We build racking and conveyors for online-retail warehouses. Customers want to bring a whole shelf of picking cartons to the packer without using floor space, so we need a battery-driven overhead rail shuttle with its hanging shelf.

1. One set is a shuttle, one shelf and a length of track with a straight, two quarter curves and a cross track at each end. The shuttle must run at least 550 mm along the straight. We expect to sell 100 sets a year.
2. Payload is 200 kg, shelf included. Pickers may leave all the goods on one side or at one end.
3. The shelf holds eight open cartons, 440 x 554 x 335 mm, on two levels. Shelf and shuttle fit a bay 1,100 mm wide and 1,350 mm long.
4. Height from the shelf's feet to the racking it hangs from: 2,100 mm at most, also during handover.
5. Speed is 1 m/s on the straight; it may slow in curves. Curve radius is 300 mm at most on the centre line.
6. From full speed, nothing may touch an obstacle first seen 1 m ahead of the body. An overrun at the track's end must do no damage.
7. It sets the shelf down and picks it up unaided, each within 12 s. Our racking has V-groove rests that centre a shelf from 10 mm off. In travel the shelf clears them by at least 30 mm and doesn't swing.
8. It turns the shelf to any heading, a half turn within 8 s.
9. It runs on 48 V and recharges on the track, with no trailing cable.
10. The track hangs from pairs of M10 bolts at 120 mm. Track, shuttle and shelf with empty cartons weigh 250 kg at most.
11. It works indoors, dry, out of a hand's reach, and is locked off for service.
12. This is a mid-priced product. We are a sheet-metal and machining shop: no money for moulding tools, and our deburring machine takes nothing over 300 mm long.

## Design

**What the load does to the track**

1. *Load case.* I allow 90 kg for the shuttle, so 290 kg moves. Shelf and empty cartons take about 72 kg of the payload and leave 1,260 N of goods. All on one side, these sit 224 mm off centre and give 282 N m of roll. At one end they sit 279 mm off and give 350 N m of pitch.

2. *Two trolleys, 450 mm apart.* A single trolley would leave the 350 N m of pitch to one axle. Four wheels fixed to the body can't follow a tight curve. Each trolley therefore swivels on a kingpin. With a 260 mm radius the worst angle is 90° − asin(260/450) = 55°, and stop pins allow 60°.

3. *One axle per trolley, right over the kingpin.* It points to the curve's centre. The wheels are 80 x 40 mm and 120 mm apart, so on a curve their paths have radii of about 320 and 200 mm. One wheel is keyed and the other runs free, so neither drags the other.

4. *Rollers under the flanges.* With all goods on one side the weight acts 282/2.84 = 99 mm off centre, outside the wheels at 60 mm. Four rollers per trolley run under the flanges, and the two on the light side hold it. The loaded wheel then takes 1.9 kN against its rating of 300 kg. A shelf turned across the track with all goods at one end raises that to 2.2 kN, so it goes through curves lengthwise. Four more rollers steer on the rail's walls.

5. *Aluminium track.* Each straight is two 100 x 75 x 8 mm angles with a 60 mm slot between them. The cross tracks use the same angles, all 1,400 mm long with the same holes. Steel angles would add 58 kg and break the weight limit. The curves are welded from 8 mm plate, since no tool for a bent section pays at 200 curves a year. Steel ledges under the joints keep the flanges level.

**Driving when one wheel is unloaded**

6. *A motor on each trolley.* Rolling at 2 % of weight (57 N) and 0.3 m/s² (87 N) ask for 144 N. One motor would fail whenever its keyed wheel is the unloaded one. So there are two, with their keyed wheels on opposite sides. Each 200 W servo gives 0.64 N m x 12 x 0.89 / 0.04 m = 170 N, enough alone. 1 m/s needs 2,870 rpm.

7. *Chain from motor to axle.* The motor hangs inside the body, because only 68 mm lies between roof and rail. The spring brake pulls 1.3 x 12 / 0.0244 = 640 N on a chain that breaks at 8.9 kN.

8. *Stopping.* If only one keyed wheel grips, 145 J / 390 N is 372 mm, plus 100 mm for a 0.1 s delay. The shelf leads the bumper by 150 mm, so 622 mm of the 1 m is used. At the track's end a 200 J hydraulic buffer meets the trolley's steel striker.

**Taking hold of a shelf from above**

9. *A T-head through a slot.* Side hooks would need room beyond the shelf, and straps would let it swing. The head drops through a slot in the shelf's top plate, turns 90° and rises. Two tapered pins centre it and carry the torque. At the top, the plate is squeezed against four rubber pads with about 2 kN, so the shelf doesn't hang loose.

10. *Stroke.* The shelf rises 38 mm: 15 for the head, 12 for the plate and 11 so that an arriving head clears a parked shelf. The pins' 14 mm and 13 mm of clearance make the stroke 65 mm.

11. *Only the head lifts.* Lifting the turntable too would move its motor and cables. Instead the T-head's neck slides through the turntable and hangs in a bearing under a yoke, which a 20 x 5 ball screw raises along four 20 mm rods. Weight and clamping ask for about 4.2 kN. The motor gives 2π x 0.64 x 5 x 59/37 x 0.83 / 0.005 m = 5.3 kN. Steel gears, not a belt, lie between load and brake.

12. *Turning.* A 200 kg shelf has about 38 kg m² of inertia. The drive gives 0.32 x 100 x 78/37 x 0.75 = 51 N m and reaches 30°/s in 0.4 s. Pitch loads the crossed roller ring with 2 x 350 / 0.122 m = 5.7 kN, against 50.9 kN static.

**Body, power and cables**

13. *Deck.* One 15 mm 6061 plate joins kingpins, lift and rods. Some 170 mm of width remains between its middle openings, so 2.65 kN over 450 mm gives about 47 MPa, or 74 MPa with all goods at one end, against a yield of 240 MPa. The deck rests on the kingpin housings' flanges, so no screw carries the weight there.

14. *Covers.* These are aluminium sheet, mostly 1.5 mm, laser-cut and folded where needed. Acrylic windows and ABS frames are cut from sheet, so nothing needs a mould.

15. *Supply.* A 48 V, 15 Ah battery charges through two roof contacts under bars on the track. A relay keeps the contacts dead elsewhere.

16. *Safety.* Stop button, bumper switches, scanners and radio stop act on a safety relay. It drops the contactor, and the brakes close.

17. *Cables.* A slack loop near each swivel feeds its travel motor. No cable moves with the lift or crosses the turn axis.

**Making 100 sets a year**

- Sawn: rails, shelf tubes.
- Laser-cut, folded where needed: covers, yokes, brackets, shelf sheet. Small pieces are tumbled; long edges are brushed by hand.
- Laser blanks, then milled: cheeks, deck, lift yoke, turn plate. Within a piece, seats that must line up are cut in one holding.
- Turned: 42CrMo4 axles and kingpins, C45 housings and neck. Gears are hobbed.
- Printed: the four lamp lenses.
- Bought: motors, wheels, bearings, chain, ball screw, buffers, battery, drives, sensors.

**Assembly and service**

1. Build the trolleys, closing the cheeks over axle, motor and chain.
2. Fit kingpin housings, lift motor and side members to the deck; set the trolleys in and preload the swivels.
3. Fit the belly with battery and electronics tray.
4. Build the lift and turn head on the bench, raise it through the belly and screw its rods to the deck.
5. Fit the end covers, roof and side covers.
6. Join one curve to the straight, feed the shuttle in from the open end, then add the second curve and the charging bars.
7. Fit T-head and shelf.
8. For service, a hatch reaches the lift motor's plug and the grease points. A worn chain opens at its link and draws the new one in.

**Check against the brief**

1. Straight run: met. 1,480 mm with the curves' leads, less 450 and 110 for trolleys and rollers, leaves 920; 910 is used.
2. Payload, 200 kg: wheels and drives met by calculation. The curves' flanges are softened by welding, so their stress at the welds must be worked out, and thicker plate used if it is too high, before a load test.
3. Cartons and bay: met, 888 x 1,112 mm of cartons on a level's 900 x 1,120 mm, and 964 x 1,209 mm over shoes and bolt heads.
4. Height: met, 1,810 mm, and 1,848 with the shelf parked.
5. Radius: met, 260 mm; curves are taken at 0.3 m/s. Speed: met by calculation. From rest both drives together, at their rated 340 N, need 145 J / (340 − 57) N = 0.51 m to reach 1 m/s and 145 J / (340 + 57) N = 0.37 m to brake. That makes 0.88 m, so a run of 610 mm would be too short and the straight gives 910 mm. The 2 % for rolling is a guess, but 400 N together, half their peak, need only 0.74 m. With all goods on one side only one keyed wheel grips, so its motor then gives its peak of 400 N: 145 J / (400 − 57) N to speed up and 145 J / (400 + 57) N to brake make 0.74 m.
6. Stopping: braking met by calculation, to be tested. Seeing low obstacles: missed, since nothing shows yet that the scanners, 1.5 m above the shelf's feet, do so. The shelf could hit someone there, so their field must cover its full height and width 1 m ahead. Which scanner does so past the bumper has to be worked out, and it may cost more; the model below doesn't have it and can't be released without it. Overrun: the jolt on the hanging shelf is to be tested. The buffer suffices with the drives off, 145 J against 200 J. If they still push with their peak of 800 N over the 100 mm stroke, it is 225 J and too much. On the cross tracks, where the buffers are, the controller must therefore limit them to their rated 340 N together, which makes 145 + 34 = 179 J. The model doesn't set this limit yet.
7. Handover: met, about 9 s: twice 65 mm at 25 mm/s and a quarter turn of 3.4 s. Clearance is 38 mm over the grooves' bottoms with the shelf level, so grooves deeper than 8 mm would leave under 30 mm over their rims. Clearance and centring are both missed with lopsided goods: with all goods on one side I estimate 1.4° of lean. That lowers one side by 12 mm, to 26 mm of clearance, and shifts the shoes by 14 mm, beyond the rests' 10 mm. A shelf turned across the track with all goods at one end leans more still. Pickers may load it that way, so the shelf must rise at least 30 + 12 = 42 mm plus the grooves' depth, more when across, and its suspension must be stiffened until the shoes land within 10 mm. The grooves' depth, the lean with all goods at one end, lengthwise and across, and the stiffer parts have still to be worked out. The model below has neither the longer lift nor the stiffer suspension, and it can't be released without them. Swing: the clamp holds the shelf, but a full brake stop with all goods at one end is missed. On the T-head's edge, weight and clamp hold 4 kN x 0.11 m = 440 N m. The goods take 350 N m and one brake adds about 200 x 390/290 N x 0.6 m = 161 N m, so the plate tips, and more so at a buffer. A stronger clamp or longer head must be worked out, then tested.
8. Half turn: met, 180/30 + 0.4 = about 6.4 s.
9. 48 V and charging on the track: met.
10. M10 pairs at 120 mm: met. Weight: not shown yet, by estimate about 239 kg with 80 kg of track, or 242 kg if the shuttle reaches the 90 kg I allow; to be weighed. All the changes still to be worked out may therefore add 8 kg at most.
11. Lock-off: met, the main switch has a key. Wheels, chains and coupling are unguarded, so lock-off is essential. Packers pick just below them, so the buyer has yet to confirm that no hand reaches them there, or guards must be added. Spanner room at the ball screw is tight, so a tool that fits must be found. The stop panel carries the lock-off switch, and a bond alone could let go, so four M4 screws hold it to its cover as well.
12. No moulds, and nothing over 300 mm in the deburring machine: met. Price: not costed; parts and hours have to be added up before release.

design.py (build123d, millimetres) builds the pieces and their assembly, and ends with product, the parts list, where each made piece names the folder of its shop programs. Its other words: bodies: what moves as one, the first standing still; joins: how the copies of a body hold; joints: a tree, each at 0 in the pose drawn; stops: copies that meet at the end of a range; loops: pins that close a linkage; couples: gears, screws, belts and cables; cables: drawn only; order: each copy with the way it comes from, and how far; show: about six seconds of the product at work; stands: false if it is held, hung or bolted down; mounted: what a wall, door or bench holds; carries: the load of its use; yearly: how many are made in a year; spec: the ratings, loads, sizes and flows of such a product; turn: leaves its place by turning; drives: what moves each axis; tools: tool points with their payload. Part 1 of 4:

FILE: design.py
"""Overhead rail shuttle with its hanging shelf and a length of its track. x is across the rail, y along it."""

import math
from functools import cache

from build123d import *


# ---------------------------------------------------------------- heights
Z_SHELF = 1000  # top of the shelf, over the foot of its posts
Z_HANG = Z_SHELF + 150  # underside of the shelf plate
Z_COUPLING = Z_SHELF + 176  # underside of the coupling plate
Z_BELLY = Z_SHELF + 308
Z_ROOF = Z_SHELF + 592
Z_RAIL = Z_SHELF + 660  # underside of the rail

# ---------------------------------------------------------------- threads
PITCH = {3: 0.5, 4: 0.7, 5: 0.8, 6: 1, 8: 1.25, 10: 1.5}
CORE = {3: 2.5, 4: 3.3, 5: 4.2, 6: 5, 8: 6.8, 10: 8.5}
CLEAR = {3: 3.4, 4: 4.5, 5: 5.5, 6: 6.6, 8: 9, 10: 11}
CLINCH_HOLE = {3: 4.2, 4: 5.4, 5: 6.4, 6: 8.7}
LEAD_IN = 0.5  # chamfer of bores, spigots and shaft ends
EDGE_BREAK = 0.3  # on the open cut edges of sheet too large to tumble

# ---------------------------------------------------------------- track
RAIL_W, RAIL_H, SLOT = 210, 100, 60
RAIL_T = 8  # wall and flange
RAIL_L, RAIL_MID = 1400, -450  # a rail's length; the y of the straight's middle
RAIL_HOLE_Z, FLANGE_HOLE_X, TAG_X = 75, 86, 75  # holes in the walls, over the underside; bolts (beside the wheels) and tags in the flanges, from the track's middle
CURVE_R, CURVE_WALL_H = 260, 122
CURVE_LEAD = 40
CURVE_RIM, BRIDGE_ANGLE = 8, 30  # flanges and bridge stand out as lands for the welds: fillets of 6 on both sides of each wall
CURVE_TAGS, CURVE_HOLES, CURVE_HOLE_D = (8, 45, 82), (7, 14, 76, 83), 7  # degrees along the curve: position tags under the flanges, spare holes in the outer wall
YOKE_T, YOKE_BEND, YOKE_H = 8, 12, 142  # the yokes' inside radius, and their inside height over the rail's underside
SPLICE_W, HANGER_W = 165, 60
SPLICE_HOLES = (-20, 30, 100)  # from the joint: in the curve, then in the rail
LEDGE_IN, LEDGE_L, LEDGE_T = 63, 90, 12  # under each joint, clear of the sway rollers
HANGER_STATIONS, CHARGE_STATIONS = (-220, 220), (420, 480)  # holes for hangers and charging brackets, from a rail's middle
HANGER_BOLTS = 120  # between the two M10 holes by which a yoke hangs from the racking
STOP_REACH, STOP_H, STOP_BEND = 125, 80, 16  # end stop
BUFFER_D, BUFFER_L, BUFFER_STROKE, BUFFER_ROD, BUFFER_CAP, BUFFER_NUT = 30, 190, 100, 10, (25, 15), 8  # an overrun of 290 kg at 1 m/s is 145 J
CHARGE_BAR, CHARGE_RAMP, CHARGE_SCREWS = (160, 40, 28), (35, 8), 60
CHARGE_BRACKET_W, CHARGE_BRACKET_T = 90, 4
TRAVEL = 910  # along the straight between the two curves; 1 m/s and a stop take 880

# ---------------------------------------------------------------- trolley: y points to the body's middle
TROLLEY_Y = 225
SWIVEL, STOP_PIN, STOP_PIN_L, STOP_PIN_R, STOP_PIN_SEAT = 60, 8, 28, 43, 16  # a curve of 260 asks for 55 degrees
WHEEL_D, WHEEL_W, WHEEL_IN = 80, 40, 40  # one axle, right over the kingpin, so that it points to a curve's centre
AXLE_D = 20
Z_AXLE = Z_RAIL + RAIL_T + WHEEL_D / 2
BEARING_D, BEARING_W, BEARING_LAND, RACEWAY = 47, 14, 28.6, (27.6, 3)  # 6204
BEARING_SEAT, BEARING_RING, END_FLOAT = 12, 27, 0.2  # the float keeps the pair from being pinched
CHEEK_IN, CHEEK_T, NECK_T = 11, 15, 8
CHEEK_OUT = CHEEK_IN + CHEEK_T
BEARING_IN = CHEEK_OUT - BEARING_SEAT
BEARING_OUT = BEARING_IN + BEARING_W
CHEEK_H, CHEEK_HALF, NECK_HALF, CHEEK_FOOT = 272, 90, 80, 36
Z_CHEEK = Z_SHELF + 498
AXLE_L = 2 * (WHEEL_IN + WHEEL_W) - 1
KEY_W, KEY_L, KEY_SHAFT, KEY_HUB, KEY_X = 6, 20, 3.5, 2.8, WHEEL_IN + WHEEL_W / 2  # DIN 6885 A
FOOT_SCREW_Y, TOP_SCREW_Y = 17, 30
CHEEK_DOWEL, CHEEK_DOWEL_L, CHEEK_DOWEL_Y = 8, 50, 52
STRIKER_H, STRIKER_T, STRIKER_SCREW = 46, 6, 15
ROLLER_D, ROLLER_W, ROLLER_COLLAR, ROLLER_STUD = 40, 15, 16, 15
ROLLER_X, ROLLER_Y = RAIL_W / 2 - RAIL_T - ROLLER_D / 2, 55
Z_SWAY = Z_RAIL - ROLLER_D / 2
ROLLER_PLATE_T = 5
CHAIN_PITCH, CHAIN_ROLLER, CHAIN_INSIDE, CHAIN_W, CHAIN_H, CHAIN_PIN = 9.525, 6.35, 5.72, 10.7, 8.26, (3.28, 13.5)  # ISO 606 06B-1
CHAIN_LINKS, SPROCKET_TEETH, SPROCKET_T, SPROCKET_HUB = 50, 16, 5.3, 32
SPROCKET_R = CHAIN_PITCH / 2 / math.sin(math.pi / SPROCKET_TEETH)
TRAVEL_SPAN = (CHAIN_LINKS - SPROCKET_TEETH) * CHAIN_PITCH / 2
MOTOR_Y = 55
MOTOR_DROP = math.sqrt(TRAVEL_SPAN ** 2 - MOTOR_Y ** 2)  # under the axle
MOTOR_SQ, MOTOR_PILOT, MOTOR_PCD, MOTOR_SHAFT, MOTOR_FLANGE = 60, 50, 70, 14, 8  # 60 mm planetary gear motor flange
MOTOR_KEY, MOTOR_COLLAR = 5, 5  # a hub stops on the shaft's collar
TRAVEL_END = 28.5  # from the travel motor's face to the far end of its sprocket's hub
SLIDE_T, SLIDE_WAY, SLIDE_HALF, SLIDE_SCREW, SLIDE_SLOT = 5, 8, 47, (10, 38.5), 5.8  # the travel motor's slide, and the depth of its way in the cheek
MOTOR_X = CHEEK_OUT - SLIDE_WAY + SLIDE_T  # the motor's face lies in the cheek, so that its tail clears the end cover at full swivel
TAKE_UP, SLIDE_SET = 4, 1.5
TRAVEL_MOTOR_L, LIFT_MOTOR_L, TURN_MOTOR_L = 180, 162, 170
MOTOR_SOCKET, MOTOR_PLUG, PLUG_OUTLET = (16, 4), (40, 20, 18), (30, 12)  # the angled plug's outlet: from the motor's axis, and behind its tail
PLUG_DIP, CHEEK_CLIP = 30, (-18, 48)  # the travel motor's lead dips under the end cover's bevel; the screw of its clip, from the middle of the cheek's foot

# ---------------------------------------------------------------- swivel
PIN_D, PIN_SEAL_D, PIN_FLANGE_D, PIN_FLANGE_T, PIN_SPIGOT = 25, 30, 72, 16, 6
TAPER_D, TAPER_W, TAPER_GAP = 47, 15, 10  # 32005
SEAL_W, SLEEVE_L, PIN_NUT_L = 7, 9, 9
PIN_L = 70  # under the flange
Z_PIN = Z_CHEEK - PIN_FLANGE_T - PIN_L
Z_TAPER = Z_PIN + 2 + PIN_NUT_L + SLEEVE_L  # underside of the lower bearing
HOUSING_D, HOUSING_FLANGE_D, HOUSING_FLANGE_T, HOUSING_PCD = 62, 96, 10, 80
HOUSING_L = 2 * (SEAL_W + 1 + TAPER_W) + TAPER_GAP
Z_HOUSING = Z_TAPER - SEAL_W - 1
CATCH_D, CATCH_T = 64, 6

# ---------------------------------------------------------------- apron
APRON_W, APRON_FRONT, APRON_BACK, APRON_H, APRON_TOP_W, APRON_T = 200, 160, 100, 36, 124, 2
Z_APRON = Z_ROOF + 4
APRON_SCREW_Y, APRON_SCREW_Z, APRON_TAB = 25, 18, 38

# ---------------------------------------------------------------- chassis and lift
DECK_T, DECK_HALF, DECK_WING, DECK_TONGUE = 15, 180, 150, 55
Z_DECK = Z_HOUSING + HOUSING_L - DECK_T
WEB_X, MEMBER_T, MEMBER_L, MEMBER_SCREW_X = 147, 4, 600, 168
DECK_SCREWS_Y, BELLY_SCREWS_Y = (-125, -45, 45, 125), (-280, -130, 130, 280)
LIFT, LIFT_SPARE = 65, 2  # the working stroke, and the room before each hard stop
SCREW_D, SCREW_LEAD, SCREW_L, JOURNAL_D, JOURNAL_L = 20, 5, 150, 15, 34
SCREW_END_D, SCREW_END_L, SCREW_KEY = 12, 20.5, 4
SUPPORT_D, SUPPORT_RING, SUPPORT_PCD, SUPPORT_T = 60, 28, 46, 25  # ZKLF1560 flanged thrust bearing
SUPPORT_HOLE, SUPPORT_SINK, SUPPORT_PLAY = 32, 5, 0.3  # in the deck; the play lets the bearing centre on the ball screw before it is screwed tight
Z_SCREW = Z_DECK + DECK_T - SUPPORT_SINK  # the ball screw's shoulder
NUT_D, NUT_L, NUT_FLANGE_D, NUT_FLANGE_T, NUT_PCD = 36, 51, 58, 10, 47  # 20 x 5 ball nut, DIN 69051
NUT_HOLES, SUPPORT_SCREWS = (0, 45, 135, 180, 225, 315), (90, 210, 330)
MODULE, PINION_TEETH, BACKLASH = 2, 37, 0.1  # lift and turn share one kind of pinion
PINION_W, PINION_L, PINION_HUB = 16, 33, 28
SCREW_TEETH, SCREW_GEAR_W, SCREW_GEAR_DISH, SCREW_GEAR_WALL, SCREW_GEAR_HUB = 59, 12, (64, 18), 6, 40  # the dish clears the support with its screws and nut
PINION_KEYWAY, SCREW_KEYWAY = MOTOR_SHAFT / 2 + 2.3, SCREW_END_D / 2 + 1.8  # DIN 6885, from the axis
LIFT_SPAN = MODULE * (SCREW_TEETH + PINION_TEETH) / 2
ROD_D, ROD_X, ROD_Y, ROD_SEAT = 20, 95, 62, 4
YOKE_PLATE, YOKE_PLATE_T, CUP_SEAT = (250, 180), 15, 3
Z_NUT = Z_SCREW - 25 - NUT_L + NUT_FLANGE_T  # the ball nut's seat
Z_YOKE = Z_NUT - CUP_SEAT
BUSH_D, BUSH_L, BUSH_FLANGE_D, BUSH_FLANGE_T, BUSH_PCD = 32, 80, 54, 8, 43  # plain bushes in the size of an LMF20L, for the moment of a swinging shelf
Z_BUSH = Z_YOKE + YOKE_PLATE_T  # the flange's seat
COLLAR_D, COLLAR_L, COLLAR_SCREW = 40, 15, 14.5
LIMIT_Y, SENSOR_GAP = 62, 1
CLIP_AT, CLIP_DROP, CLIP_T = (292, 138), 16, 1  # cable clips at the side members' ends
DECK_LOOMS_Y, DECK_LEAD_Y, DECK_CLIPS_X = (-80, -137), 76, (20, 140)  # the cables that cross the deck are clipped clear of the gears

# ---------------------------------------------------------------- turn and coupling
COUPLING_L, COUPLING_W, COUPLING_T = 320, 230, 12
GEAR_TEETH, GEAR_W = 78, 14
TURN_SPAN = MODULE * (GEAR_TEETH + PINION_TEETH) / 2
GEAR_BOSS_D, GEAR_BOSS_H, GEAR_BORE = 112, 17, 70
Z_GEAR = Z_COUPLING + COUPLING_T
TURN_HUB_H = 20
RING_BORE, RING_D, RING_H, RING_PCI, RING_PCO, RING_HOLES, RING_SINK = 80, 165, 22, 97, 148, 10, 3  # crossed roller ring
Z_RING = Z_GEAR + GEAR_BOSS_H + GEAR_W + TURN_HUB_H
TURN_PLATE_L, TURN_PLATE_W, TURN_PLATE_T = 370, 180, 20
Z_TURN_TOP = Z_RING + RING_SINK
Z_TURN_PLATE = Z_TURN_TOP - TURN_PLATE_T
ROD_L = Z_DECK - Z_TURN_TOP + 2 * ROD_SEAT
TEE_L, TEE_W, TEE_T, TEE_PLAY = 220, 140, 15, 5  # the play in the slot takes a stop 3 mm off
NECK_D, NECK_PLAY, NECK_SEAT, TEE_PCD, TEE_DOWEL_Y, DOWEL_SEAT = 56, 0.3, 4, 36, 19, 9  # the play in the seat lets the dowel enter
Z_NECK = Z_HANG - NECK_SEAT
NECK_FOOT = Z_COUPLING - LIFT_SPARE - Z_NECK  # its shoulder is the lift's upper stop
QUILL_D, QUILL_PLAY, QUILL_BORE = 50, 0.1, (22, 70)  # the neck slides, greased, in the turn hub; the ball screw dips into its bore
FEATHER, FEATHER_SHAFT, FEATHER_HUB, FEATHER_PLAY, Z_FEATHER = (80, 14, 9), 5.5, 3.8, 0.05, Z_COUPLING + 64  # DIN 6885 A
THRUST_BORE, THRUST_D, THRUST_W, THRUST_RING, NECK_NUT_L = 40, 80, 18, 52, 9  # 6208
Z_THRUST = Z_NUT - 48
NECK_L = Z_THRUST + THRUST_W + NECK_NUT_L + 2 - Z_NECK
CUP_D, CUP_PCD, CUP_LIP, CUP_PLAY = 104, 92, 8, 0.3  # the play lets the cup centre on the neck before it is screwed tight
CIRCLIP_T, CIRCLIP_GROOVE = 2.5, (83.5, 2.65)  # DIN 472 80
TAPER_PIN_Y, TAPER_PIN_D, TAPER_PIN_HEAD, TAPER_PIN_L, TAPER_PIN_H, TAPER_PIN_LAND = 93, 10, 20, 14, 14, 5
PAD_D, PAD_H, PAD_AT = 30, 15, (138, 78)  # the raised shelf squeezes four rubber pads by 1, with 2 kN in all
BELLY_OPENING = (296, 188)  # inside the lower housing
HOME_X, SHELF_SENSOR_X, SENSOR_L = 135, 172, 60
POD_L, POD_W, POD_BEVEL = 420, 200, 25  # the lower housing
POD_POST, POD_POST_AT = 25, (160, 55)
HATCH = [(-97, 29), (196, 29), (196, 81), (-87, 81)]  # x, and height over the housing's underside
HATCH_SCREWS = [(x, z) for x in (-78, 186) for z in (39, 71)]

# ---------------------------------------------------------------- covers
BODY_W, BODY_L, BEVEL_Y, BEVEL_Z = 486, 830, 37, 46
SKIN, BELLY_T, LIP = 1.5, 2, 22
Z_FLOOR = Z_BELLY + BELLY_T
COVER_H = Z_ROOF - SKIN - Z_FLOOR
Z_POD = Z_TURN_PLATE - POD_POST - SKIN
POD_H = Z_BELLY - 1.5 - Z_POD
SEAM = 0.3
LIP_SCREW = 13  # from a cover's face
SIDE_SCREWS_Y, END_SCREWS_X, ROOF_SCREWS_X = (-330, -110, 110, 330), (-170, 0, 170), (-170, 170)
WINDOW_W, WINDOW_H, WINDOW_Z, PANE_T = 284, 43, 198, 3  # heights on the covers count from the floor of the body
VENT_W, VENT_H, VENT_AT = 200, 16, 40
LAMP_X, LAMP_Y, LAMP_Z0, LAMP_Z1, TAIL, TAIL_Z = 26, 28, 156, 230, 8, 112
LAMP_SEAT, LAMP_STUD_X, LAMP_STUDS = 8, 39, 40
LAMP_BOARD, LAMP_PLUG = (42, 60), 21
BUMPER_W, BUMPER_H, BUMPER_LOW, BUMPER_STEP = 500, 110, 87, (170, 188)
BUMPER_BACK_T, BUMPER_PAD_T, TAPE = 10, 25, (420, 20, 45)  # the tape switch's length, width and height
TAPE_RIDGE = (8, 3)  # the switch's sensing ridge stands out of the back into the foam
BUMPER_SCREWS = [(x, z) for x in (-200, 200) for z in (20, 75)]
FRAME_T, BOND_T = 5, 1  # side frames and indicator panel lie on acrylic foam tape, which lets them expand on the aluminium cover
PANEL = [(-405, 32), (44, 32), (-8, 134), (-405, 134)]
FRAME = [(-405, -BELLY_T), (414, -BELLY_T), (414, 92), (195, 92), (92, 280), (-80, 280), (-32, 158), (-405, 158), *PANEL[::-1]]
STRIP = [(132, 42), (392, 42), (392, 70), (118, 70)]
PILOT_AT, DISPLAY_AT, BUTTON_AT = (-205, 115), (-143, 71), (-40, 83)
STOP_AT, SWITCH_AT, SWITCH = (-90, 83), (-330, 83), (48, 48, 40)  # stop button and main switch, on the far side
STOP_SCREWS = [(-393, 50), (-393, 116), (8, 50), (-9, 116)]  # round the cover's opening; the near cover's holes are spare, under its panel's tape
ROOF_HOLE_R = 102
READER_X, CONTACT_X, ROOF_UNIT_SCREWS, ROOF_CABLE_Y = 140, 195, 80, 18  # the body cuts a curve, and its outer reader passes under the tags
READER, CONTACT, ROOF_COLLAR = (68, 40, 30), (68, 30, 20), (11.6, 6)  # a collar leads each cable through the roof
Z_CHARGE = Z_ROOF + CONTACT[2] + CHARGE_BAR[2]  # top of the charging bars; the contacts are drawn pressed in by them
SCANNER_STUDS, SCANNER_Z = 80, 158

# ---------------------------------------------------------------- electrics
BATTERY, BATTERY_Y, STRAP_X, STRAP_W, STRAP_FOOT, STRAP_PAD = (280, 230, 82), 240, 80, 25, 20, 2
TRAY, TRAY_Y, TRAY_T, MOUNT_H, TRAY_MOUNTS = (280, 250), -250, 2, 15, (125, 110)
Z_TRAY = Z_FLOOR + MOUNT_H
BOARD, BOARD_AT, BOARD_HOLES, BOARD_T, BOARD_POST = (160, 100), (0, -55), (150, 90), 1.6, 8
PLUG_PITCH, PLUG_ROW, PLUG_H = 14.5, 42, 7
PLUG_ROWS = (("front lamp 1", "rear lamp 1", "supply", "start", "pilot lamp", "charge relay", "rear lamp 2", "front lamp 2"), ("top", "bottom", "bus", "home", "shelf"))
IO_PLUGS = {name: ((i - (len(row) - 1) / 2) * PLUG_PITCH, s * PLUG_ROW) for s, row in zip((-1, 1), PLUG_ROWS) for i, name in enumerate(row)}
CONTROLLER, CONTROLLER_AT = (100, 90, 36), (55, 55)
CONVERTER, CONVERTER_AT = (70, 70, 30), (-70, 55)
DRIVE, DRIVE_Y, Z_DRIVE = (110, 75, 30), 175, Z_FLOOR + 85
RELAY, CONTACTOR = (66, 70, 26), (66, 60, 42)
FUSE, BLOCK, DECK_UNIT_AT = (60, 26, 24), (60, 40, 30), (-110, 108)
EAR, EAR_T = 12, 3  # the fixing ears of the bought units

# ---------------------------------------------------------------- shelf
SHELF_W, SHELF_L, TIER, TIERS = 900, 1200, 450, 2
POST, TUBE_T, POST_FOOT = 40, 2, 5
POST_L = Z_SHELF - POST_FOOT
TOP_BEAM_H = 60
BEAM_X, BEAM_W, BEAM_H, BEAM_DROP = 158, 80, 50, 5
SLEEVE_D = 12  # keeps the top beam from being crushed
BEAM_END_W, BEAM_END_T, BEAM_BOLTS, BEAM_BOLT_DROP = 200, 10, 158, 25
SHELF_PLATE = (310, 240, 12)
PILLAR_D, PILLAR_X, PILLAR_Y = 22, 134, 105
PILLAR_L = Z_HANG - Z_SHELF + BEAM_DROP + BEAM_H - TUBE_T  # it stands on the long beam's lower wall
EDGE_T, EDGE_LIP, TIER_RAIL_H, TOP_RAIL_H = 2, 24, 40, 34
TIER_RAIL_SCREWS, TOP_RAIL_SCREWS = (9, 27), (7, 21)  # under a shelf rail's top edge
PANEL_W, PANEL_T, PANEL_DROP, PANEL_SCREWS, PANEL_SCREW_DROP = 372, 1, 34, 310, 17
SHOE_L, SHOE_T, SHOE_BEND, SHOE_REACH, SHOE_H = 155, 5, 10, 30, 28  # the reach counts from the top rail's face
SHOE_START = 9  # from the post's middle: the lip leaves the top rail's screws free
CARTON, CARTON_FRONT, CARTON_SLANT, CARTON_WALL = (440, 554, 335), 230, 100, 4

LOW = (Align.CENTER, Align.CENTER, Align.MIN)
HIGH = (Align.CENTER, Align.CENTER, Align.MAX)
UP, DOWN, RIGHT, LEFT, BACK, FRONT = (0, 0, 1), (0, 0, -1), (1, 0, 0), (-1, 0, 0), (0, 1, 0), (0, -1, 0)


# ================================================================ features
def at(x, y, z, way=UP, x_dir=None):
    """A place whose z axis points along way."""
    return Plane((x, y, z), x_dir=x_dir or (RIGHT if way[0] == 0 else BACK), z_dir=way).location


def circle(d, angles):
    angles = [360 * k / angles for k in range(angles)] if isinstance(angles, int) else angles
    return [(d / 2 * math.cos(math.radians(a)), d / 2 * math.sin(math.radians(a))) for a in angles]


def square(d):
    """Four holes on a bolt circle, at 45 degrees."""
    return circle(d, (45, 135, 225, 315))


def corners(x, y):
    return [(i * x, j * y) for i in (-1, 1) for j in (-1, 1)]


def shifted(points, x, y):
    return [(u + x, v + y) for u, v in points]


def both_sides(points):
    """An outline from its right half, given from the bottom up."""
    return [*points, *[(-u, v) for u, v in points[::-1]]]


def outline(points, r=0, plane=Plane.XY):
    with BuildSketch(plane) as sketch:
        with BuildLine():
            Polyline(*points, close=True)
        make_face()
        if r:
            fillet(sketch.vertices(), r)
    return sketch.sketch


def rounded(length, width, r, centres=((0, 0),), plane=Plane.XY):
    with BuildSketch(plane) as sketch:
        with Locations(*centres):
            RectangleRounded(length, width, r)
    return sketch.sketch


def raise_(sketch, amount, plane=Plane.XY, mode=Mode.ADD):
    extrude(sketch, amount=abs(amount), dir=plane.z_dir * math.copysign(1, amount), mode=mode)


def cut(sketch, amount, plane=Plane.XY):
    raise_(sketch, amount, plane, Mode.SUBTRACT)


def turned(points, mode=Mode.ADD):
    """A half section (radius, z) revolved about z."""
    revolve(outline(points, plane=Plane.XZ), axis=Axis.Z, mode=mode)


def bore(face, points, d, depth, lead=0):
    """Round holes that go into a face, with a lead-in at the mouth if asked."""
    face = face.location if isinstance(face, Plane) else face
    with Locations(*[face * Pos(u, v) for u, v in points]):
        Cylinder(d / 2, depth, align=HIGH, mode=Mode.SUBTRACT)
        if lead:
            Cone(d / 2 - lead, d / 2 + lead, 2 * lead, align=HIGH, mode=Mode.SUBTRACT)


def tap(face, points, m, depth):
    """Blind tapped holes, drilled three pitches deeper than the thread."""
    bore(face, points, m, depth)
    bore(face, points, CORE[m], depth + 3 * PITCH[m])


def flange(face, a, b, angle, t, shape, r=None):
    """Folds a flange from the edge a to b of a sheet that lies on face, to the left of that edge; the inside radius is r, or else t.
    A positive angle folds it up. shape: its length, or its outline along and away from the bend. Returns the flange's face."""
    start, along = face.from_local_coords(Vector(*a)), (face.from_local_coords(Vector(*b)) - face.from_local_coords(Vector(*a)))
    root = Plane(start, x_dir=along.normalized(), z_dir=face.z_dir)
    r = r or t
    axis = Axis(start + root.z_dir * (t + r if angle > 0 else -r), root.x_dir * math.copysign(1, angle))
    section = Face(Wire.make_polygon([start, start + along, start + along + root.z_dir * t, start + root.z_dir * t]))
    revolve(section, axis=axis, revolution_arc=abs(angle))
    swing = lambda v: v.rotate(Axis((0, 0, 0), axis.direction), abs(angle))
    new = Plane(axis.position + swing(start - axis.position), x_dir=root.x_dir, z_dir=swing(root.z_dir))
    points = shape if isinstance(shape, list) else [(along.length, shape), (0, shape)]
    raise_(outline([(0, 0), (along.length, 0), *points], plane=new), t, new)
    return new


def break_edges(sheet, t, size, seam=lambda edge: False):
    """Chamfers both rims of a sheet's outline and openings; round holes stay square under their screws and clinch nuts.
    Seams, and the steps in line with a bend, take a straight cut that stops at the bend."""
    if size:
        sides = {}
        for face in sheet.faces():
            for edge in face.edges():
                if not edge.is_closed and abs(edge.length - t) > 0.01:
                    sides.setdefault(edge, []).append(face.normal_at(edge @ 0.5))
        roots = [edge for edge in sides if sides[edge][0].dot(sides[edge][-1]) > 0.5]
        rims = [edge for edge in sides if edge not in roots]
        stopped = [edge for edge in rims if seam(edge) or any(edge.distance_to(root) < 0.01 and (edge % 0.5).cross(root % 0.5).length < 0.01 for root in roots)]
        chamfer([edge for edge in rims if edge not in stopped], size)
        for edge in (edge for edge in stopped if edge.length > 4 * t):
            corner = Face(Wire.make_polygon([edge @ 0, *[edge @ 0 - side * size for side in sides[edge]]]))
            extrude(corner, amount=edge.length, dir=edge % 0, mode=Mode.SUBTRACT)


def setback(angle, t):
    """From a bend's outer corner to where its flat ends."""
    return 2 * t * math.tan(math.radians(angle / 2))


def tube(w, h, length):
    raise_(rounded(w, h, 2 * TUBE_T), length)
    cut(rounded(w - 2 * TUBE_T, h - 2 * TUBE_T, TUBE_T), length)


def gear_outline(teeth, plane):
    """Involute teeth, 20 degrees; the first stands on +x."""
    r, alpha = MODULE * teeth / 2, math.radians(20)
    base, tip, root = r * math.cos(alpha), r + MODULE, r - 1.25 * MODULE
    form = max(math.hypot(base, r * math.sin(alpha) - MODULE / math.sin(alpha)), base + 0.01)  # where the involute begins
    involute = lambda a: math.tan(a) - a
    half = lambda q: (math.pi * MODULE / 2 - BACKLASH) / (2 * r) + involute(alpha) - involute(math.acos(base / q))
    polar = lambda q, a: (q * math.cos(a), q * math.sin(a))
    step, foot = 2 * math.pi / teeth, half(form) + 0.3 * MODULE / root
    with BuildSketch(plane) as sketch:
        with BuildLine():
            for a in (k * step for k in range(teeth)):
                for s in (-1, 1):
                    ThreePointArc(*[polar(q, a + s * half(q)) for q in (form, r, tip)])
                    ThreePointArc(polar(form, a + s * half(form)), polar(root + 0.1 * MODULE, a + s * (half(form) + 0.08 * MODULE / root)), polar(root, a + s * foot))
                ThreePointArc(polar(tip, a - half(tip)), polar(tip, a), polar(tip, a + half(tip)))
                Line(polar(root, a + foot), polar(root, a + step - foot))
        make_face()
    return sketch.sketch


def slots(points, d, turn, depth):
    """Tensioning slots, up from z = 0."""
    with BuildSketch() as sketch:
        with Locations(*points):
            SlotCenterToCenter(TAKE_UP, d, rotation=turn)
    cut(sketch.sketch, depth)


def keyway(w, to, z0, z1, mode=Mode.SUBTRACT):
    """A keyway toward +x, out to the radius to."""
    with Locations((to / 2, 0, z0)):
        Box(to, w, z1 - z0, align=LOW, mode=mode)


# ================================================================ track
def rail_holes():
    ends = [s * (RAIL_L / 2 - d) for s in (-1, 1) for d in SPLICE_HOLES[1:]]
    return [(y, RAIL_HOLE_Z) for y in sorted({*ends, *HANGER_STATIONS, *[s * y for s in (-1, 1) for y in CHARGE_STATIONS]})]


def make_rail():
    """One half of a straight track: an aluminium angle, its heel on the origin."""
    with BuildPart() as rail:
        reach = (RAIL_W - SLOT) / 2
        extrude(outline([(0, 0), (0, RAIL_H), (-RAIL_T, RAIL_H), (-RAIL_T, RAIL_T), (-reach, RAIL_T), (-reach, 0)], plane=Plane.XZ), amount=RAIL_L / 2, both=True)
        bore(at(0, 0, 0, RIGHT), rail_holes(), 8, RAIL_T)
        bore(at(FLANGE_HOLE_X - RAIL_W / 2, 0, RAIL_T), [(0, s * (RAIL_L / 2 - SPLICE_HOLES[1])) for s in (-1, 1)], 8, RAIL_T)
    return rail.part


def curve_band(r0, r1, lead=CURVE_LEAD):
    """A quarter ring about the origin, with a straight lead at each end."""
    with BuildSketch() as band:
        Circle(r1)
        Circle(r0, mode=Mode.SUBTRACT)
        Rectangle(r1, r1, align=Align.MIN, mode=Mode.INTERSECT)
        if lead:
            with Locations((r0, -lead)):
                Rectangle(r1 - r0, lead, align=Align.MIN)
            with Locations((-lead, r0)):
                Rectangle(lead, r1 - r0, align=Align.MIN)
    return band.sketch


def curve_tags(side):
    return circle(2 * (CURVE_R + side * TAG_X), CURVE_TAGS)


def curve_flange(side, broken):
    with BuildPart() as plate:
        raise_(curve_band(*sorted(CURVE_R + side * w / 2 for w in (SLOT, RAIL_W))), RAIL_T)
        raise_(curve_band(*sorted(CURVE_R + side * (RAIL_W / 2 + rim) for rim in (0, CURVE_RIM)), lead=0), RAIL_T)
        r, hole = CURVE_R + side * FLANGE_HOLE_X, -CURVE_LEAD - SPLICE_HOLES[0]
        bore(at(0, 0, RAIL_T), [(r, hole), *curve_tags(side), (hole, r)], 8, RAIL_T)
        break_edges(plate, RAIL_T, broken)
    return plate.part


def curve_wall(side, broken):
    r0, r1 = sorted((CURVE_R + side * RAIL_W / 2, CURVE_R + side * (RAIL_W / 2 - RAIL_T)))
    with BuildPart() as wall:
        raise_(curve_band(r0, r1), CURVE_WALL_H)
        break_edges(wall, RAIL_T, broken)
        for angle in CURVE_HOLES if side > 0 else ():
            bore(Rot(0, 0, angle) * at(r1, 0, RAIL_HOLE_Z - RAIL_T, RIGHT), [(0, 0)], CURVE_HOLE_D, RAIL_T + 1)
        hole = -CURVE_LEAD - SPLICE_HOLES[0]
        for face in (at(r1, hole, RAIL_HOLE_Z - RAIL_T, RIGHT), at(hole, r1, RAIL_HOLE_Z - RAIL_T, BACK)):
            bore(face, [(0, 0)], 8, RAIL_T)
    return wall.part


def make_outer_curve_flange(broken=EDGE_BREAK):
    return curve_flange(1, broken)


def make_inner_curve_flange(broken=EDGE_BREAK):
    return curve_flange(-1, broken)


def make_outer_curve_wall(broken=EDGE_BREAK):
    return curve_wall(1, broken)


def make_inner_curve_wall(broken=EDGE_BREAK):
    return curve_wall(-1, broken)


def make_curve_bridge():
    """Welded over both walls, it keeps them from spreading under the wheels."""
    r0, r1 = [CURVE_R + side * (RAIL_W / 2 + CURVE_RIM) for side in (-1, 1)]
    with BuildPart() as bridge:
        raise_(curve_band(r0, r1, lead=0), RAIL_T)
        raise_(outline([(0, 0), *circle(4 * r1, (45 - BRIDGE_ANGLE / 2, 45 + BRIDGE_ANGLE / 2))]), RAIL_T, mode=Mode.INTERSECT)
    return bridge.part


def rail_yoke(y0, y1, holes):
    """A steel saddle over both halves of the track; the origin lies under its crown."""
    half, leg = RAIL_W / 2 - YOKE_BEND, YOKE_H - YOKE_BEND
    with BuildPart() as yoke:
        raise_(outline([(-half, y0), (half, y0), (half, y1), (-half, y1)]), YOKE_T)
        flange(Plane.XY, (half, y1), (half, y0), -90, YOKE_T, leg, YOKE_BEND)
        flange(Plane.XY, (-half, y0), (-half, y1), -90, YOKE_T, leg, YOKE_BEND)
        bore(at(RAIL_W, 0, 0, RIGHT), [(y, RAIL_HOLE_Z - YOKE_H) for y in holes], CLEAR[8], 2 * RAIL_W)
        bore(at(0, (y0 + y1) / 2, YOKE_T), [(-HANGER_BOLTS / 2, 0), (HANGER_BOLTS / 2, 0)], CLEAR[10], YOKE_T)
    return yoke.part


def make_splice_ledge():
    """Welded under a leg of the splice yoke; the flanges of curve and rail both lie on it, and so stay level."""
    width = RAIL_W / 2 + YOKE_T + CURVE_RIM - LEDGE_IN
    with BuildPart() as ledge:
        raise_(rounded(width, LEDGE_L, 2, [(LEDGE_IN + width / 2, 0)]), LEDGE_T)
        bore(at(FLANGE_HOLE_X, CURVE_LEAD - LEDGE_L / 2, LEDGE_T), [(0, y) for y in SPLICE_HOLES[:2]], CLEAR[8], LEDGE_T)
    return ledge.part


def make_splice_yoke():
    return rail_yoke(-CURVE_LEAD, SPLICE_W - CURVE_LEAD, SPLICE_HOLES)


def make_hanger_yoke():
    return rail_yoke(-HANGER_W / 2, HANGER_W / 2, [0])


def make_end_stop():
    """Wraps the rail's free end and carries a hydraulic buffer."""
    half = RAIL_W / 2 - STOP_BEND
    with BuildPart() as stop:
        raise_(outline(both_sides([(half, -STOP_H / 2), (half, STOP_H / 2)])), YOKE_T)
        for s in (-1, 1):
            flange(Plane.XY, (s * half, s * STOP_H / 2), (s * half, -s * STOP_H / 2), -90, YOKE_T, STOP_REACH, STOP_BEND)
        bore(at(RAIL_W, 0, 0, RIGHT), [(0, -STOP_BEND - d) for d in SPLICE_HOLES[1:]], CLEAR[8], 2 * RAIL_W)
        bore(at(0, 0, YOKE_T), [(0, 0)], BUFFER_D + 0.5, YOKE_T)
    return stop.part


def make_charging_bracket():
    """An angle on the rail's wall that holds a charging bar over a roof contact; the origin lies on the track's middle, level with its underside."""
    t, half = CHARGE_BRACKET_T, CHARGE_BRACKET_W / 2
    heel, toe, holes = RAIL_W / 2 + 2 * t, CONTACT_X + CHARGE_BAR[1] / 2, Z_RAIL + RAIL_HOLE_Z - Z_CHARGE
    with BuildPart() as bracket:
        raise_(outline([(heel, -half), (toe, -half), (toe, half), (heel, half)]), t)
        flange(Plane.XY, (heel, -half), (heel, half), 90, t, holes + 15 - 2 * t)
        bore(at(RAIL_W / 2 + t, -sum(CHARGE_STATIONS) / 2, holes, RIGHT), [(y, 0) for y in CHARGE_STATIONS], CLEAR[8], t)
        bore(at(CONTACT_X, 0, t), [(0, -CHARGE_SCREWS / 2), (0, CHARGE_SCREWS / 2)], CLEAR[5], t)
        bore(at(CONTACT_X, 0, t), [(0, 0)], 20, t)  # the bar's socket
    return bracket.part


# ================================================================ trolley
def make_cheek():
    """A side of the trolley, lying on its inner face."""
    axle, slot = Z_AXLE - Z_CHEEK, Z_RAIL + RAIL_T / 2 - Z_CHEEK
    motor, face = axle - MOTOR_DROP - SLIDE_SET, at(0, 0, CHEEK_T)
    floor = Plane.XY.offset(CHEEK_T - SLIDE_WAY)
    with BuildPart() as cheek:
        raise_(outline(both_sides([(CHEEK_FOOT, 0), (CHEEK_HALF, 18), (CHEEK_HALF, motor + 30), (NECK_HALF, motor + 42), (NECK_HALF, CHEEK_H - 8), (TOP_SCREW_Y + 16, CHEEK_H)]), 5), CHEEK_T)
        neck = Plane.XY.offset(NECK_T)
        cut(rounded(2 * CHEEK_HALF + 40, 24, 1, [(0, slot)], neck), CHEEK_T)  # room for the rail's flanges in a curve
        cut(rounded(2 * MOTOR_SQ + 1, 2 * SLIDE_HALF + TAKE_UP + 1, 6.5, [(s * (MOTOR_Y + MOTOR_SQ / 2), motor) for s in (-1, 1)], floor), CHEEK_T)  # the motor slide's way, at either end
        bore(face, [(0, axle)], BEARING_D, BEARING_SEAT + END_FLOAT, LEAD_IN)
        bore(face, [(0, axle)], BEARING_D - 6, CHEEK_T)
        bore(face, [CHEEK_CLIP], 4, CHEEK_T)
        for s, way in ((-1, LEFT), (1, RIGHT)):
            bore(face, [(s * CHEEK_DOWEL_Y, axle)], CHEEK_DOWEL, CHEEK_T)  # two dowels bring the cheeks' bearing seats into line
            bore(face, [(s * MOTOR_Y, motor)], MOTOR_SQ - 2, CHEEK_T)  # the motor's sprocket passes through
            bore(face, shifted(corners(*SLIDE_SCREW), s * MOTOR_Y, motor), 5, CHEEK_T)
            bore(face, [(s * ROLLER_Y, Z_SWAY - Z_CHEEK)], 10, CHEEK_T)
            bore(face, [(s * APRON_SCREW_Y, Z_APRON + APRON_SCREW_Z - Z_CHEEK)], 5, CHEEK_T)
            tap(at(s * NECK_HALF, Z_RAIL + RAIL_HOLE_Z - Z_CHEEK, CHEEK_T / 2, way), [(-STRIKER_SCREW, 0), (STRIKER_SCREW, 0)], 5, 12)
        tap(at(0, 0, CHEEK_T / 2, FRONT), [(-FOOT_SCREW_Y, 0), (FOOT_SCREW_Y, 0)], 8, 20)
        tap(at(0, CHEEK_H, CHEEK_T / 2, BACK), [(-TOP_SCREW_Y, 0), (TOP_SCREW_Y, 0)], 6, 14)
    return cheek.part


def make_striker():
    """Bridges the cheeks' leading edges and meets the end stop's buffer.."""
    with BuildPart() as striker:
        raise_(rounded(2 * CHEEK_OUT + 2, STRIKER_H, 3), STRIKER_T)
        bore(at(0, 0, STRIKER_T), corners(CHEEK_IN + CHEEK_T / 2, STRIKER_SCREW), 6, STRIKER_T)
    return striker.part


def make_motor_slide():
    """Carries the travel motor on the cheek."""
    top, half = at(0, 0, SLIDE_T), MOTOR_SQ / 2
    with BuildPart() as slide:
        raise_(outline(both_sides([(half - 12, -SLIDE_HALF), (half, -half - 2), (half, half + 2), (half - 12, SLIDE_HALF)]), 3), SLIDE_T)
        bore(top, [(0, 0)], MOTOR_PILOT + 0.3, SLIDE_T)
        bore(top, square(MOTOR_PCD), 5, SLIDE_T)
        slots(corners(*SLIDE_SCREW), SLIDE_SLOT, 90, SLIDE_T)
    return slide.part


def make_roller_plate():
    """Ties the cheeks and carries the guide rollers."""
    x, y = ROLLER_X + 13, ROLLER_Y + 13
    with BuildPart() as plate:
        raise_(outline(both_sides([(30, -42), (60, -y), (x, -y), (x, 28 - y), (42, -10), (42, 10), (x, y - 28), (x, y), (60, y), (30, 42)]), 10), ROLLER_PLATE_T)
        bore(at(0, 0, ROLLER_PLATE_T), corners(ROLLER_X, ROLLER_Y), 10.3, ROLLER_PLATE_T)
        bore(at(0, 0, ROLLER_PLATE_T), corners(CHEEK_IN + CHEEK_T / 2, TOP_SCREW_Y), CLEAR[6], ROLLER_PLATE_T)
    return plate.part


def make_axle():
    """k6 under the bearings, g6 under the wheels.."""
    seat, end, half = AXLE_D / 2 + 0.005, AXLE_D / 2 - 0.01, AXLE_L / 2
    with BuildPart() as axle:
        side = [(0, half), (end - LEAD_IN, half), (end, half - LEAD_IN), (end, BEARING_OUT + 1), (seat, BEARING_OUT)]
        turned([*side, *[(r, -z) for r, z in side[::-1]]])
        with BuildSketch(Plane.YZ.offset(AXLE_D / 2 - KEY_SHAFT)):
            with Locations((0, -KEY_X), (0, 0)):
                SlotOverall(KEY_L, KEY_W, rotation=90)
        extrude(amount=KEY_W, mode=Mode.SUBTRACT)
        tap(at(0, 0, half), [(0, 0)], 8, 16)
        tap(at(0, 0, -half, DOWN), [(0, 0)], 8, 16)
    return axle.part


def ring(inner, outer, length, edge=LEAD_IN):
    """A plain ring with its edges broken."""
    with BuildPart() as part:
        Cylinder(outer / 2, length, align=LOW)
        Hole(inner / 2)
        if edge:
            chamfer(part.edges().filter_by(GeomType.CIRCLE), edge)
    return part.part


def make_axle_sleeve():
    return ring(AXLE_D + 0.2, BEARING_RING, WHEEL_IN - BEARING_OUT)  # between a bearing and its wheel


def make_sprocket_spacer():
    return ring(AXLE_D + 0.2, BEARING_RING, BEARING_IN - KEY_L / 2, 0)  # between the sprocket and a bearing


def make_kingpin():
    """Hollow, for the bolt that holds the catch plate."""
    r, top, thread = PIN_D / 2, PIN_L + PIN_FLANGE_T, 2 + PIN_NUT_L
    shoulder = Z_TAPER - Z_PIN + 2 * TAPER_W + TAPER_GAP
    seal, rim, spigot = PIN_SEAL_D / 2, PIN_FLANGE_D / 2, CHEEK_IN - 0.02
    with BuildPart() as pin:
        turned([(0, 0), (r - 1.2, 0), (r, 1.2), (r, thread), (r - 1.2, thread), (r - 1.2, thread + 3), (r, thread + 3), (r, shoulder), (seal - LEAD_IN, shoulder), (seal, shoulder + 1.5), (seal, PIN_L),
                (rim - LEAD_IN, PIN_L), (rim, PIN_L + LEAD_IN), (rim, top - LEAD_IN), (rim - LEAD_IN, top), (spigot, top), (spigot, top + PIN_SPIGOT - LEAD_IN), (spigot - LEAD_IN, top + PIN_SPIGOT), (0, top + PIN_SPIGOT)])
        bore(at(0, 0, 0, DOWN), [(0, 0)], CLEAR[10], PIN_L - 6)
        bore(at(0, 0, top + PIN_SPIGOT), [(0, 0)], 10, top)
        screws = corners(CHEEK_IN + CHEEK_T / 2, FOOT_SCREW_Y)
        bore(at(0, 0, PIN_L, DOWN), screws, CLEAR[8], PIN_FLANGE_T)
        bore(at(0, 0, PIN_L, DOWN), screws, 14, 8.5)
        bore(at(0, rim, PIN_L + PIN_FLANGE_T / 2, BACK), [(0, 0)], STOP_PIN, STOP_PIN_SEAT)
    return pin.part


def make_kingpin_housing():
    """Seats for two 32005 bearings and their seals."""
    r, out, rim = TAPER_D / 2, HOUSING_D / 2 - 0.02, HOUSING_FLANGE_D / 2
    seat, top = (HOUSING_L - TAPER_GAP) / 2, HOUSING_L - DECK_T
    with BuildPart() as housing:
        turned([(r + LEAD_IN, 0), (out - LEAD_IN, 0), (out, LEAD_IN), (out, top - HOUSING_FLANGE_T), (rim, top - HOUSING_FLANGE_T), (rim, top), (out, top), (out, HOUSING_L - LEAD_IN), (out - LEAD_IN, HOUSING_L),
                (r + LEAD_IN, HOUSING_L), (r, HOUSING_L - 1.5), (r, HOUSING_L - seat), (r - 3, HOUSING_L - seat), (r - 3, seat), (r, seat), (r, 1.5)])
        bore(at(0, 0, top), circle(HOUSING_PCD, 6), CLEAR[6], HOUSING_FLANGE_T)
    return housing.part


def make_seal_sleeve():
    return ring(PIN_D + 0.1, PIN_SEAL_D, SLEEVE_L)  # the lower lip seal runs on it


def make_catch_plate():
    return ring(CLEAR[10], CATCH_D, CATCH_T, 0)  # under each kingpin


def make_apron():
    """Closes the roof round the trolley."""
    t, half = APRON_T, APRON_W / 2
    front, slot = 2 * t - APRON_FRONT, CHEEK_OUT + 2 * t
    with BuildPart() as apron:
        raise_(outline([(-half, front), (half, front), (half, APRON_BACK - 30), (half - 30, APRON_BACK), (slot, APRON_BACK), (slot, -NECK_HALF - 4),
                        (-slot, -NECK_HALF - 4), (-slot, APRON_BACK), (30 - half, APRON_BACK), (-half, APRON_BACK - 30)]), t)
        wall, slope = APRON_H - 2 * t, (APRON_W - APRON_TOP_W) / 2
        flange(Plane.XY, (half, front), (-half, front), 90, t, [(APRON_W, 8), (APRON_W - slope, wall), (slope, wall), (0, 8)])
        for s in (-1, 1):
            flange(Plane.XY, (s * slot, -s * APRON_TAB), (s * slot, s * APRON_TAB), 90, t, APRON_SCREW_Z + 4)
        bore(at(half, 0, APRON_SCREW_Z, RIGHT), [(-APRON_SCREW_Y, 0), (APRON_SCREW_Y, 0)], CLEAR[5], APRON_W)
    return apron.part


# ================================================================ chassis and lift
def ear_holes(size, x=0, y=0):
    """The two fixing holes of a bought unit."""
    return [(x + s * (size[0] + EAR) / 2, y) for s in (-1, 1)]


def swivel_stops():
    """Two pins in the deck round each kingpin; the pin in its flange meets them."""
    angle = SWIVEL + math.degrees(math.asin(STOP_PIN / STOP_PIN_R))
    return [(x, s * (y - TROLLEY_Y)) for s in (1, -1) for x, y in circle(2 * STOP_PIN_R, (90 + s * angle, 90 - s * angle))]


def deck_clips(*lines):
    return [(x, y) for y in lines for x in DECK_CLIPS_X]


def make_deck():
    """The backbone: the seats of both kingpin housings, the guide rods and the lift motor are bored in one holding.."""
    top, under, end = at(0, 0, DECK_T), at(0, 0, 0, DOWN), TROLLEY_Y + DECK_TONGUE
    with BuildPart() as deck:
        raise_(outline(both_sides([(DECK_TONGUE, -end), (DECK_TONGUE, -DECK_WING - 35), (DECK_TONGUE + 35, -DECK_WING), (DECK_HALF, -DECK_WING),
                                   (DECK_HALF, DECK_WING), (DECK_TONGUE + 35, DECK_WING), (DECK_TONGUE, DECK_WING + 35), (DECK_TONGUE, end)]), 15), DECK_T)
        cut(rounded(80, 80, 15, [(DECK_UNIT_AT[0], 0)]), DECK_T)  # cable way
        for y in (-TROLLEY_Y, TROLLEY_Y):
            bore(top, [(0, y)], HOUSING_D, DECK_T)
            bore(under, [(0, y)], HOUSING_D, DECK_T, LEAD_IN)
            bore(top, shifted(circle(HOUSING_PCD, 6), 0, y), 6, DECK_T)
        bore(top, swivel_stops(), STOP_PIN, DECK_T)
        bore(top, [(0, 0)], SUPPORT_D + SUPPORT_PLAY, SUPPORT_SINK, LEAD_IN)
        bore(top, [(0, 0)], SUPPORT_HOLE, DECK_T)
        bore(top, circle(SUPPORT_PCD, SUPPORT_SCREWS), 6, DECK_T)
        bore(under, [(LIFT_SPAN, 0)], MOTOR_PILOT, DECK_T, LEAD_IN)
        bore(top, shifted(square(MOTOR_PCD), LIFT_SPAN, 0), 5, DECK_T)
        bore(under, corners(ROD_X, ROD_Y), ROD_D, ROD_SEAT, LEAD_IN)
        bore(top, corners(ROD_X, ROD_Y), CLEAR[10], DECK_T)
        bore(top, [(s * MEMBER_SCREW_X, y) for s in (-1, 1) for y in DECK_SCREWS_Y], CLEAR[6], DECK_T)
        x, y = DECK_UNIT_AT
        bore(top, ear_holes(FUSE, x, y) + ear_holes(BLOCK, x, -y) + ear_holes(BLOCK, -x, y), 4, DECK_T)
        bore(top, shifted(deck_clips(*DECK_LOOMS_Y), 0, CLIP_DROP) + shifted(deck_clips(DECK_LEAD_Y), 0, -CLIP_DROP), 4, DECK_T)
    return deck.part

def limit_holes():
    """The upper sensor sees the yoke only in the last 3 of its rise, which it reaches only with the shelf seated on both pins."""
    return [(-LIMIT_Y, z - Z_FLOOR) for z in (Z_BUSH - 3, Z_YOKE + YOKE_PLATE_T / 2 - LIFT)]


def make_side_member():
    """A channel that opens outward and cools the servo drives, lying on its web."""
    t, height, half = MEMBER_T, Z_DECK - Z_FLOOR, MEMBER_L / 2
    web, lip, screw = at(0, 0, t), DECK_HALF - WEB_X - 2 * t, MEMBER_SCREW_X - WEB_X
    with BuildPart() as member:
        raise_(outline(both_sides([(half, 2 * t), (half, height - 2 * t)])), t)
        flange(Plane.XY, (-half, height - 2 * t), (half, height - 2 * t), 90, t, lip)
        flange(Plane.XY, (half, 2 * t), (-half, 2 * t), 90, t, lip)
        cut(rounded(34, 90, 12, [(s * (half - 30), height / 2) for s in (-1, 1)]), t)
        bore(web, [(-CLIP_AT[0], CLIP_AT[1] - CLIP_DROP)], 4, t)
        bore(web, [hole for size, y in ((DRIVE, -DRIVE_Y), (RELAY, 0), (DRIVE, DRIVE_Y)) for hole in ear_holes(size, y, Z_DRIVE - Z_FLOOR)], 4, t)
        bore(web, limit_holes(), 8, t)
        bore(at(0, height, screw, BACK), [(y, 0) for y in DECK_SCREWS_Y], CLINCH_HOLE[6], t)
        bore(at(0, 0, screw, FRONT), [(y, 0) for y in BELLY_SCREWS_Y], CLINCH_HOLE[5], t)
    return member.part


def make_lift_yoke():
    """An H with room for the lift and turn motors between its arms. It rides on the ball nut and slides on the four rods.."""
    top, under, seat = at(0, 0, YOKE_PLATE_T), at(0, 0, 0, DOWN), at(0, 0, CUP_SEAT, DOWN)
    x, y, gap = YOKE_PLATE[0] / 2, YOKE_PLATE[1] / 2, MOTOR_SQ / 2 + 4
    waist = LIFT_SPAN - gap
    with BuildPart() as yoke:
        raise_(outline(both_sides([(x, -y), (x, -gap), (waist, -gap), (waist, gap), (x, gap), (x, y)]), 6), YOKE_PLATE_T)
        bore(under, [(0, 0)], CUP_D, CUP_SEAT, LEAD_IN)
        bore(top, circle(CUP_PCD, 6), CLEAR[6], YOKE_PLATE_T)
        bore(seat, [(0, 0)], NUT_D, YOKE_PLATE_T, LEAD_IN)
        bore(top, circle(NUT_PCD, NUT_HOLES), 6, YOKE_PLATE_T)
        bore(top, corners(ROD_X, ROD_Y), BUSH_D, YOKE_PLATE_T, LEAD_IN)
        bore(top, [p for rod in corners(ROD_X, ROD_Y) for p in shifted(square(BUSH_PCD), *rod)], 5, YOKE_PLATE_T)
    return yoke.part


def make_screw_gear():
    """Keyed on the ball screw, so that steel teeth, and no belt, lie between the load and the motor's brake.."""
    dish, deep = SCREW_GEAR_DISH
    height = deep + SCREW_END_L + 0.5
    with BuildPart() as gear:
        raise_(gear_outline(SCREW_TEETH, Plane.XY), SCREW_GEAR_W)
        Cylinder(dish / 2 + SCREW_GEAR_WALL, deep + SCREW_GEAR_WALL, align=LOW)
        Cylinder(SCREW_GEAR_HUB / 2, height, align=LOW)
        bore(at(0, 0, 0, DOWN), [(0, 0)], dish, deep, LEAD_IN)
        for mouth in (at(0, 0, deep, DOWN), at(0, 0, height)):
            bore(mouth, [(0, 0)], SCREW_END_D, height, LEAD_IN)
        keyway(SCREW_KEY, SCREW_KEYWAY, 0, height)
    return gear.part


def make_bearing_cup():
    """Hangs under the yoke."""
    r, out, height = THRUST_D / 2, (CUP_D - CUP_PLAY) / 2, Z_NUT - Z_THRUST
    groove, wide = CIRCLIP_GROOVE[0] / 2, CIRCLIP_GROOVE[1]
    with BuildPart() as cup:
        turned([(r - 4, -CUP_LIP), (out - LEAD_IN, -CUP_LIP), (out, LEAD_IN - CUP_LIP), (out, height - LEAD_IN), (out - LEAD_IN, height), (r + LEAD_IN, height), (r, height - 1.5),
                (r, THRUST_W + wide), (groove, THRUST_W + wide), (groove, THRUST_W), (r, THRUST_W), (r, 0), (r - 4, 0)])
        tap(at(0, 0, height), circle(CUP_PCD, 6), 6, 16)
    return cup.part


def tapped_bar(d, length, depth):
    """A round bar with an M10 hole in each end."""
    with BuildPart() as bar:
        Cylinder(d / 2, length, align=LOW)
        chamfer(bar.edges().filter_by(GeomType.CIRCLE), LEAD_IN)
        tap(at(0, 0, length), [(0, 0)], 10, depth)
        tap(at(0, 0, 0, DOWN), [(0, 0)], 10, depth)
    return bar.part


def make_guide_rod():
    return tapped_bar(ROD_D, ROD_L, 22)  # hardened and ground shaft, h6, faced to length; a column between deck and turn plate


# ================================================================ turn and coupling
def make_turn_plate():
    """Hangs from the deck on the guide rods and carries the slewing ring and the turn motor.."""
    t = TURN_PLATE_T
    top, seat = at(0, 0, t), at(-TURN_SPAN, 0, t)
    x, y = TURN_PLATE_L / 2, TURN_PLATE_W / 2
    with BuildPart() as plate:
        raise_(outline(both_sides([(ROD_X + 20, -y), (x, 22 - y), (x, y - 22), (ROD_X + 20, y)]), 10), t)
        bore(top, [(0, 0)], RING_D, RING_SINK, LEAD_IN)
        bore(top, [(0, 0)], RING_PCO - 14, t)
        bore(top, circle(RING_PCO, RING_HOLES), 5, t)
        bore(seat, [(0, 0)], MOTOR_PILOT, t, LEAD_IN)
        bore(seat, square(MOTOR_PCD), 5, t)
        bore(top, corners(ROD_X, ROD_Y), ROD_D, ROD_SEAT, LEAD_IN)
        bore(top, corners(ROD_X, ROD_Y), CLEAR[10], t)
        bore(top, corners(*POD_POST_AT), 5, t)
        bore(top, [(HOME_X, 0), (SHELF_SENSOR_X, 0)], 8, t)
    return plate.part


def make_turn_hub():
    """Between gear and slewing ring, with a spigot into each."""
    r, up, down, hole = GEAR_BOSS_D / 2, RING_BORE / 2 - 0.02, GEAR_BORE / 2 - 0.02, QUILL_D / 2
    h = TURN_HUB_H
    foot, top = Z_COUPLING - Z_RING + h, h + 6
    with BuildPart() as hub:
        turned([(hole + LEAD_IN, foot), (down - LEAD_IN, foot), (down, foot + LEAD_IN), (down, 0), (r, 0), (r, h), (up, h), (up, top - LEAD_IN), (up - LEAD_IN, top),
                (hole + LEAD_IN, top), (hole, top - LEAD_IN), (hole, foot + LEAD_IN)])
        keyway(FEATHER[1] + FEATHER_PLAY, hole + FEATHER_HUB, foot, top)
        bore(at(0, 0, h), circle(RING_PCI, RING_HOLES), CLEAR[5], h)
    return hub.part


def make_turn_gear():
    height = GEAR_BOSS_H + GEAR_W
    top = at(0, 0, height)
    with BuildPart() as gear:
        Cylinder(GEAR_BOSS_D / 2, GEAR_BOSS_H, align=LOW)
        raise_(gear_outline(GEAR_TEETH, Plane.XY.offset(GEAR_BOSS_H)), GEAR_W)
        bore(top, [(0, 0)], GEAR_BORE, height, LEAD_IN)
        bore(at(0, 0, 0, DOWN), [(0, 0)], GEAR_BORE, height, 2 * LEAD_IN)
        bore(top, circle(RING_PCI, RING_HOLES), CLEAR[5], height)
    return gear.part


def make_pinion():
    """The end of its hub is z = 0.."""
    with BuildPart() as pinion:
        Cylinder(PINION_HUB / 2, PINION_L, align=LOW)
        raise_(gear_outline(PINION_TEETH, Plane.XY.offset(PINION_L - PINION_W)), PINION_W)
        bore(at(0, 0, 0, DOWN), [(0, 0)], MOTOR_SHAFT, PINION_L, LEAD_IN)
        keyway(MOTOR_KEY, PINION_KEYWAY, 0, PINION_L)
    return pinion.part


def make_coupling_plate():
    under = at(0, 0, 0, DOWN)
    with BuildPart() as plate:
        raise_(rounded(COUPLING_L, COUPLING_W, 15), COUPLING_T)
        bore(under, [(0, 0)], GEAR_BORE + 0.5, COUPLING_T)
        bore(under, circle(RING_PCI, RING_HOLES), CLEAR[5], COUPLING_T)
        bore(under, circle(RING_PCI, RING_HOLES), 10, 5.5)
        bore(under, [(HOME_X, 0)], 5, COUPLING_T)  # the home sensor's target
        bore(under, corners(*PAD_AT), 8, COUPLING_T)
    return plate.part


def make_t_head():
    """Drops through the shelf plate's slot, turns a quarter, and draws the plate up against the coupling plate's pads.."""
    top = at(0, 0, TEE_T)
    with BuildPart() as head:
        raise_(rounded(TEE_W, TEE_L, 10), TEE_T)
        bore(top, [(0, 0)], NECK_D, NECK_SEAT, LEAD_IN)
        with Locations(*[at(u, v, 0, DOWN) for u, v in square(TEE_PCD)]):
            CounterSinkHole(CLEAR[8] / 2, 8.96, counter_sink_angle=90)
        bore(top, [(0, TEE_DOWEL_Y)], 6, TEE_T)
        bore(top, [(0, -TAPER_PIN_Y), (0, TAPER_PIN_Y)], TAPER_PIN_D, TEE_T)
    return head.part
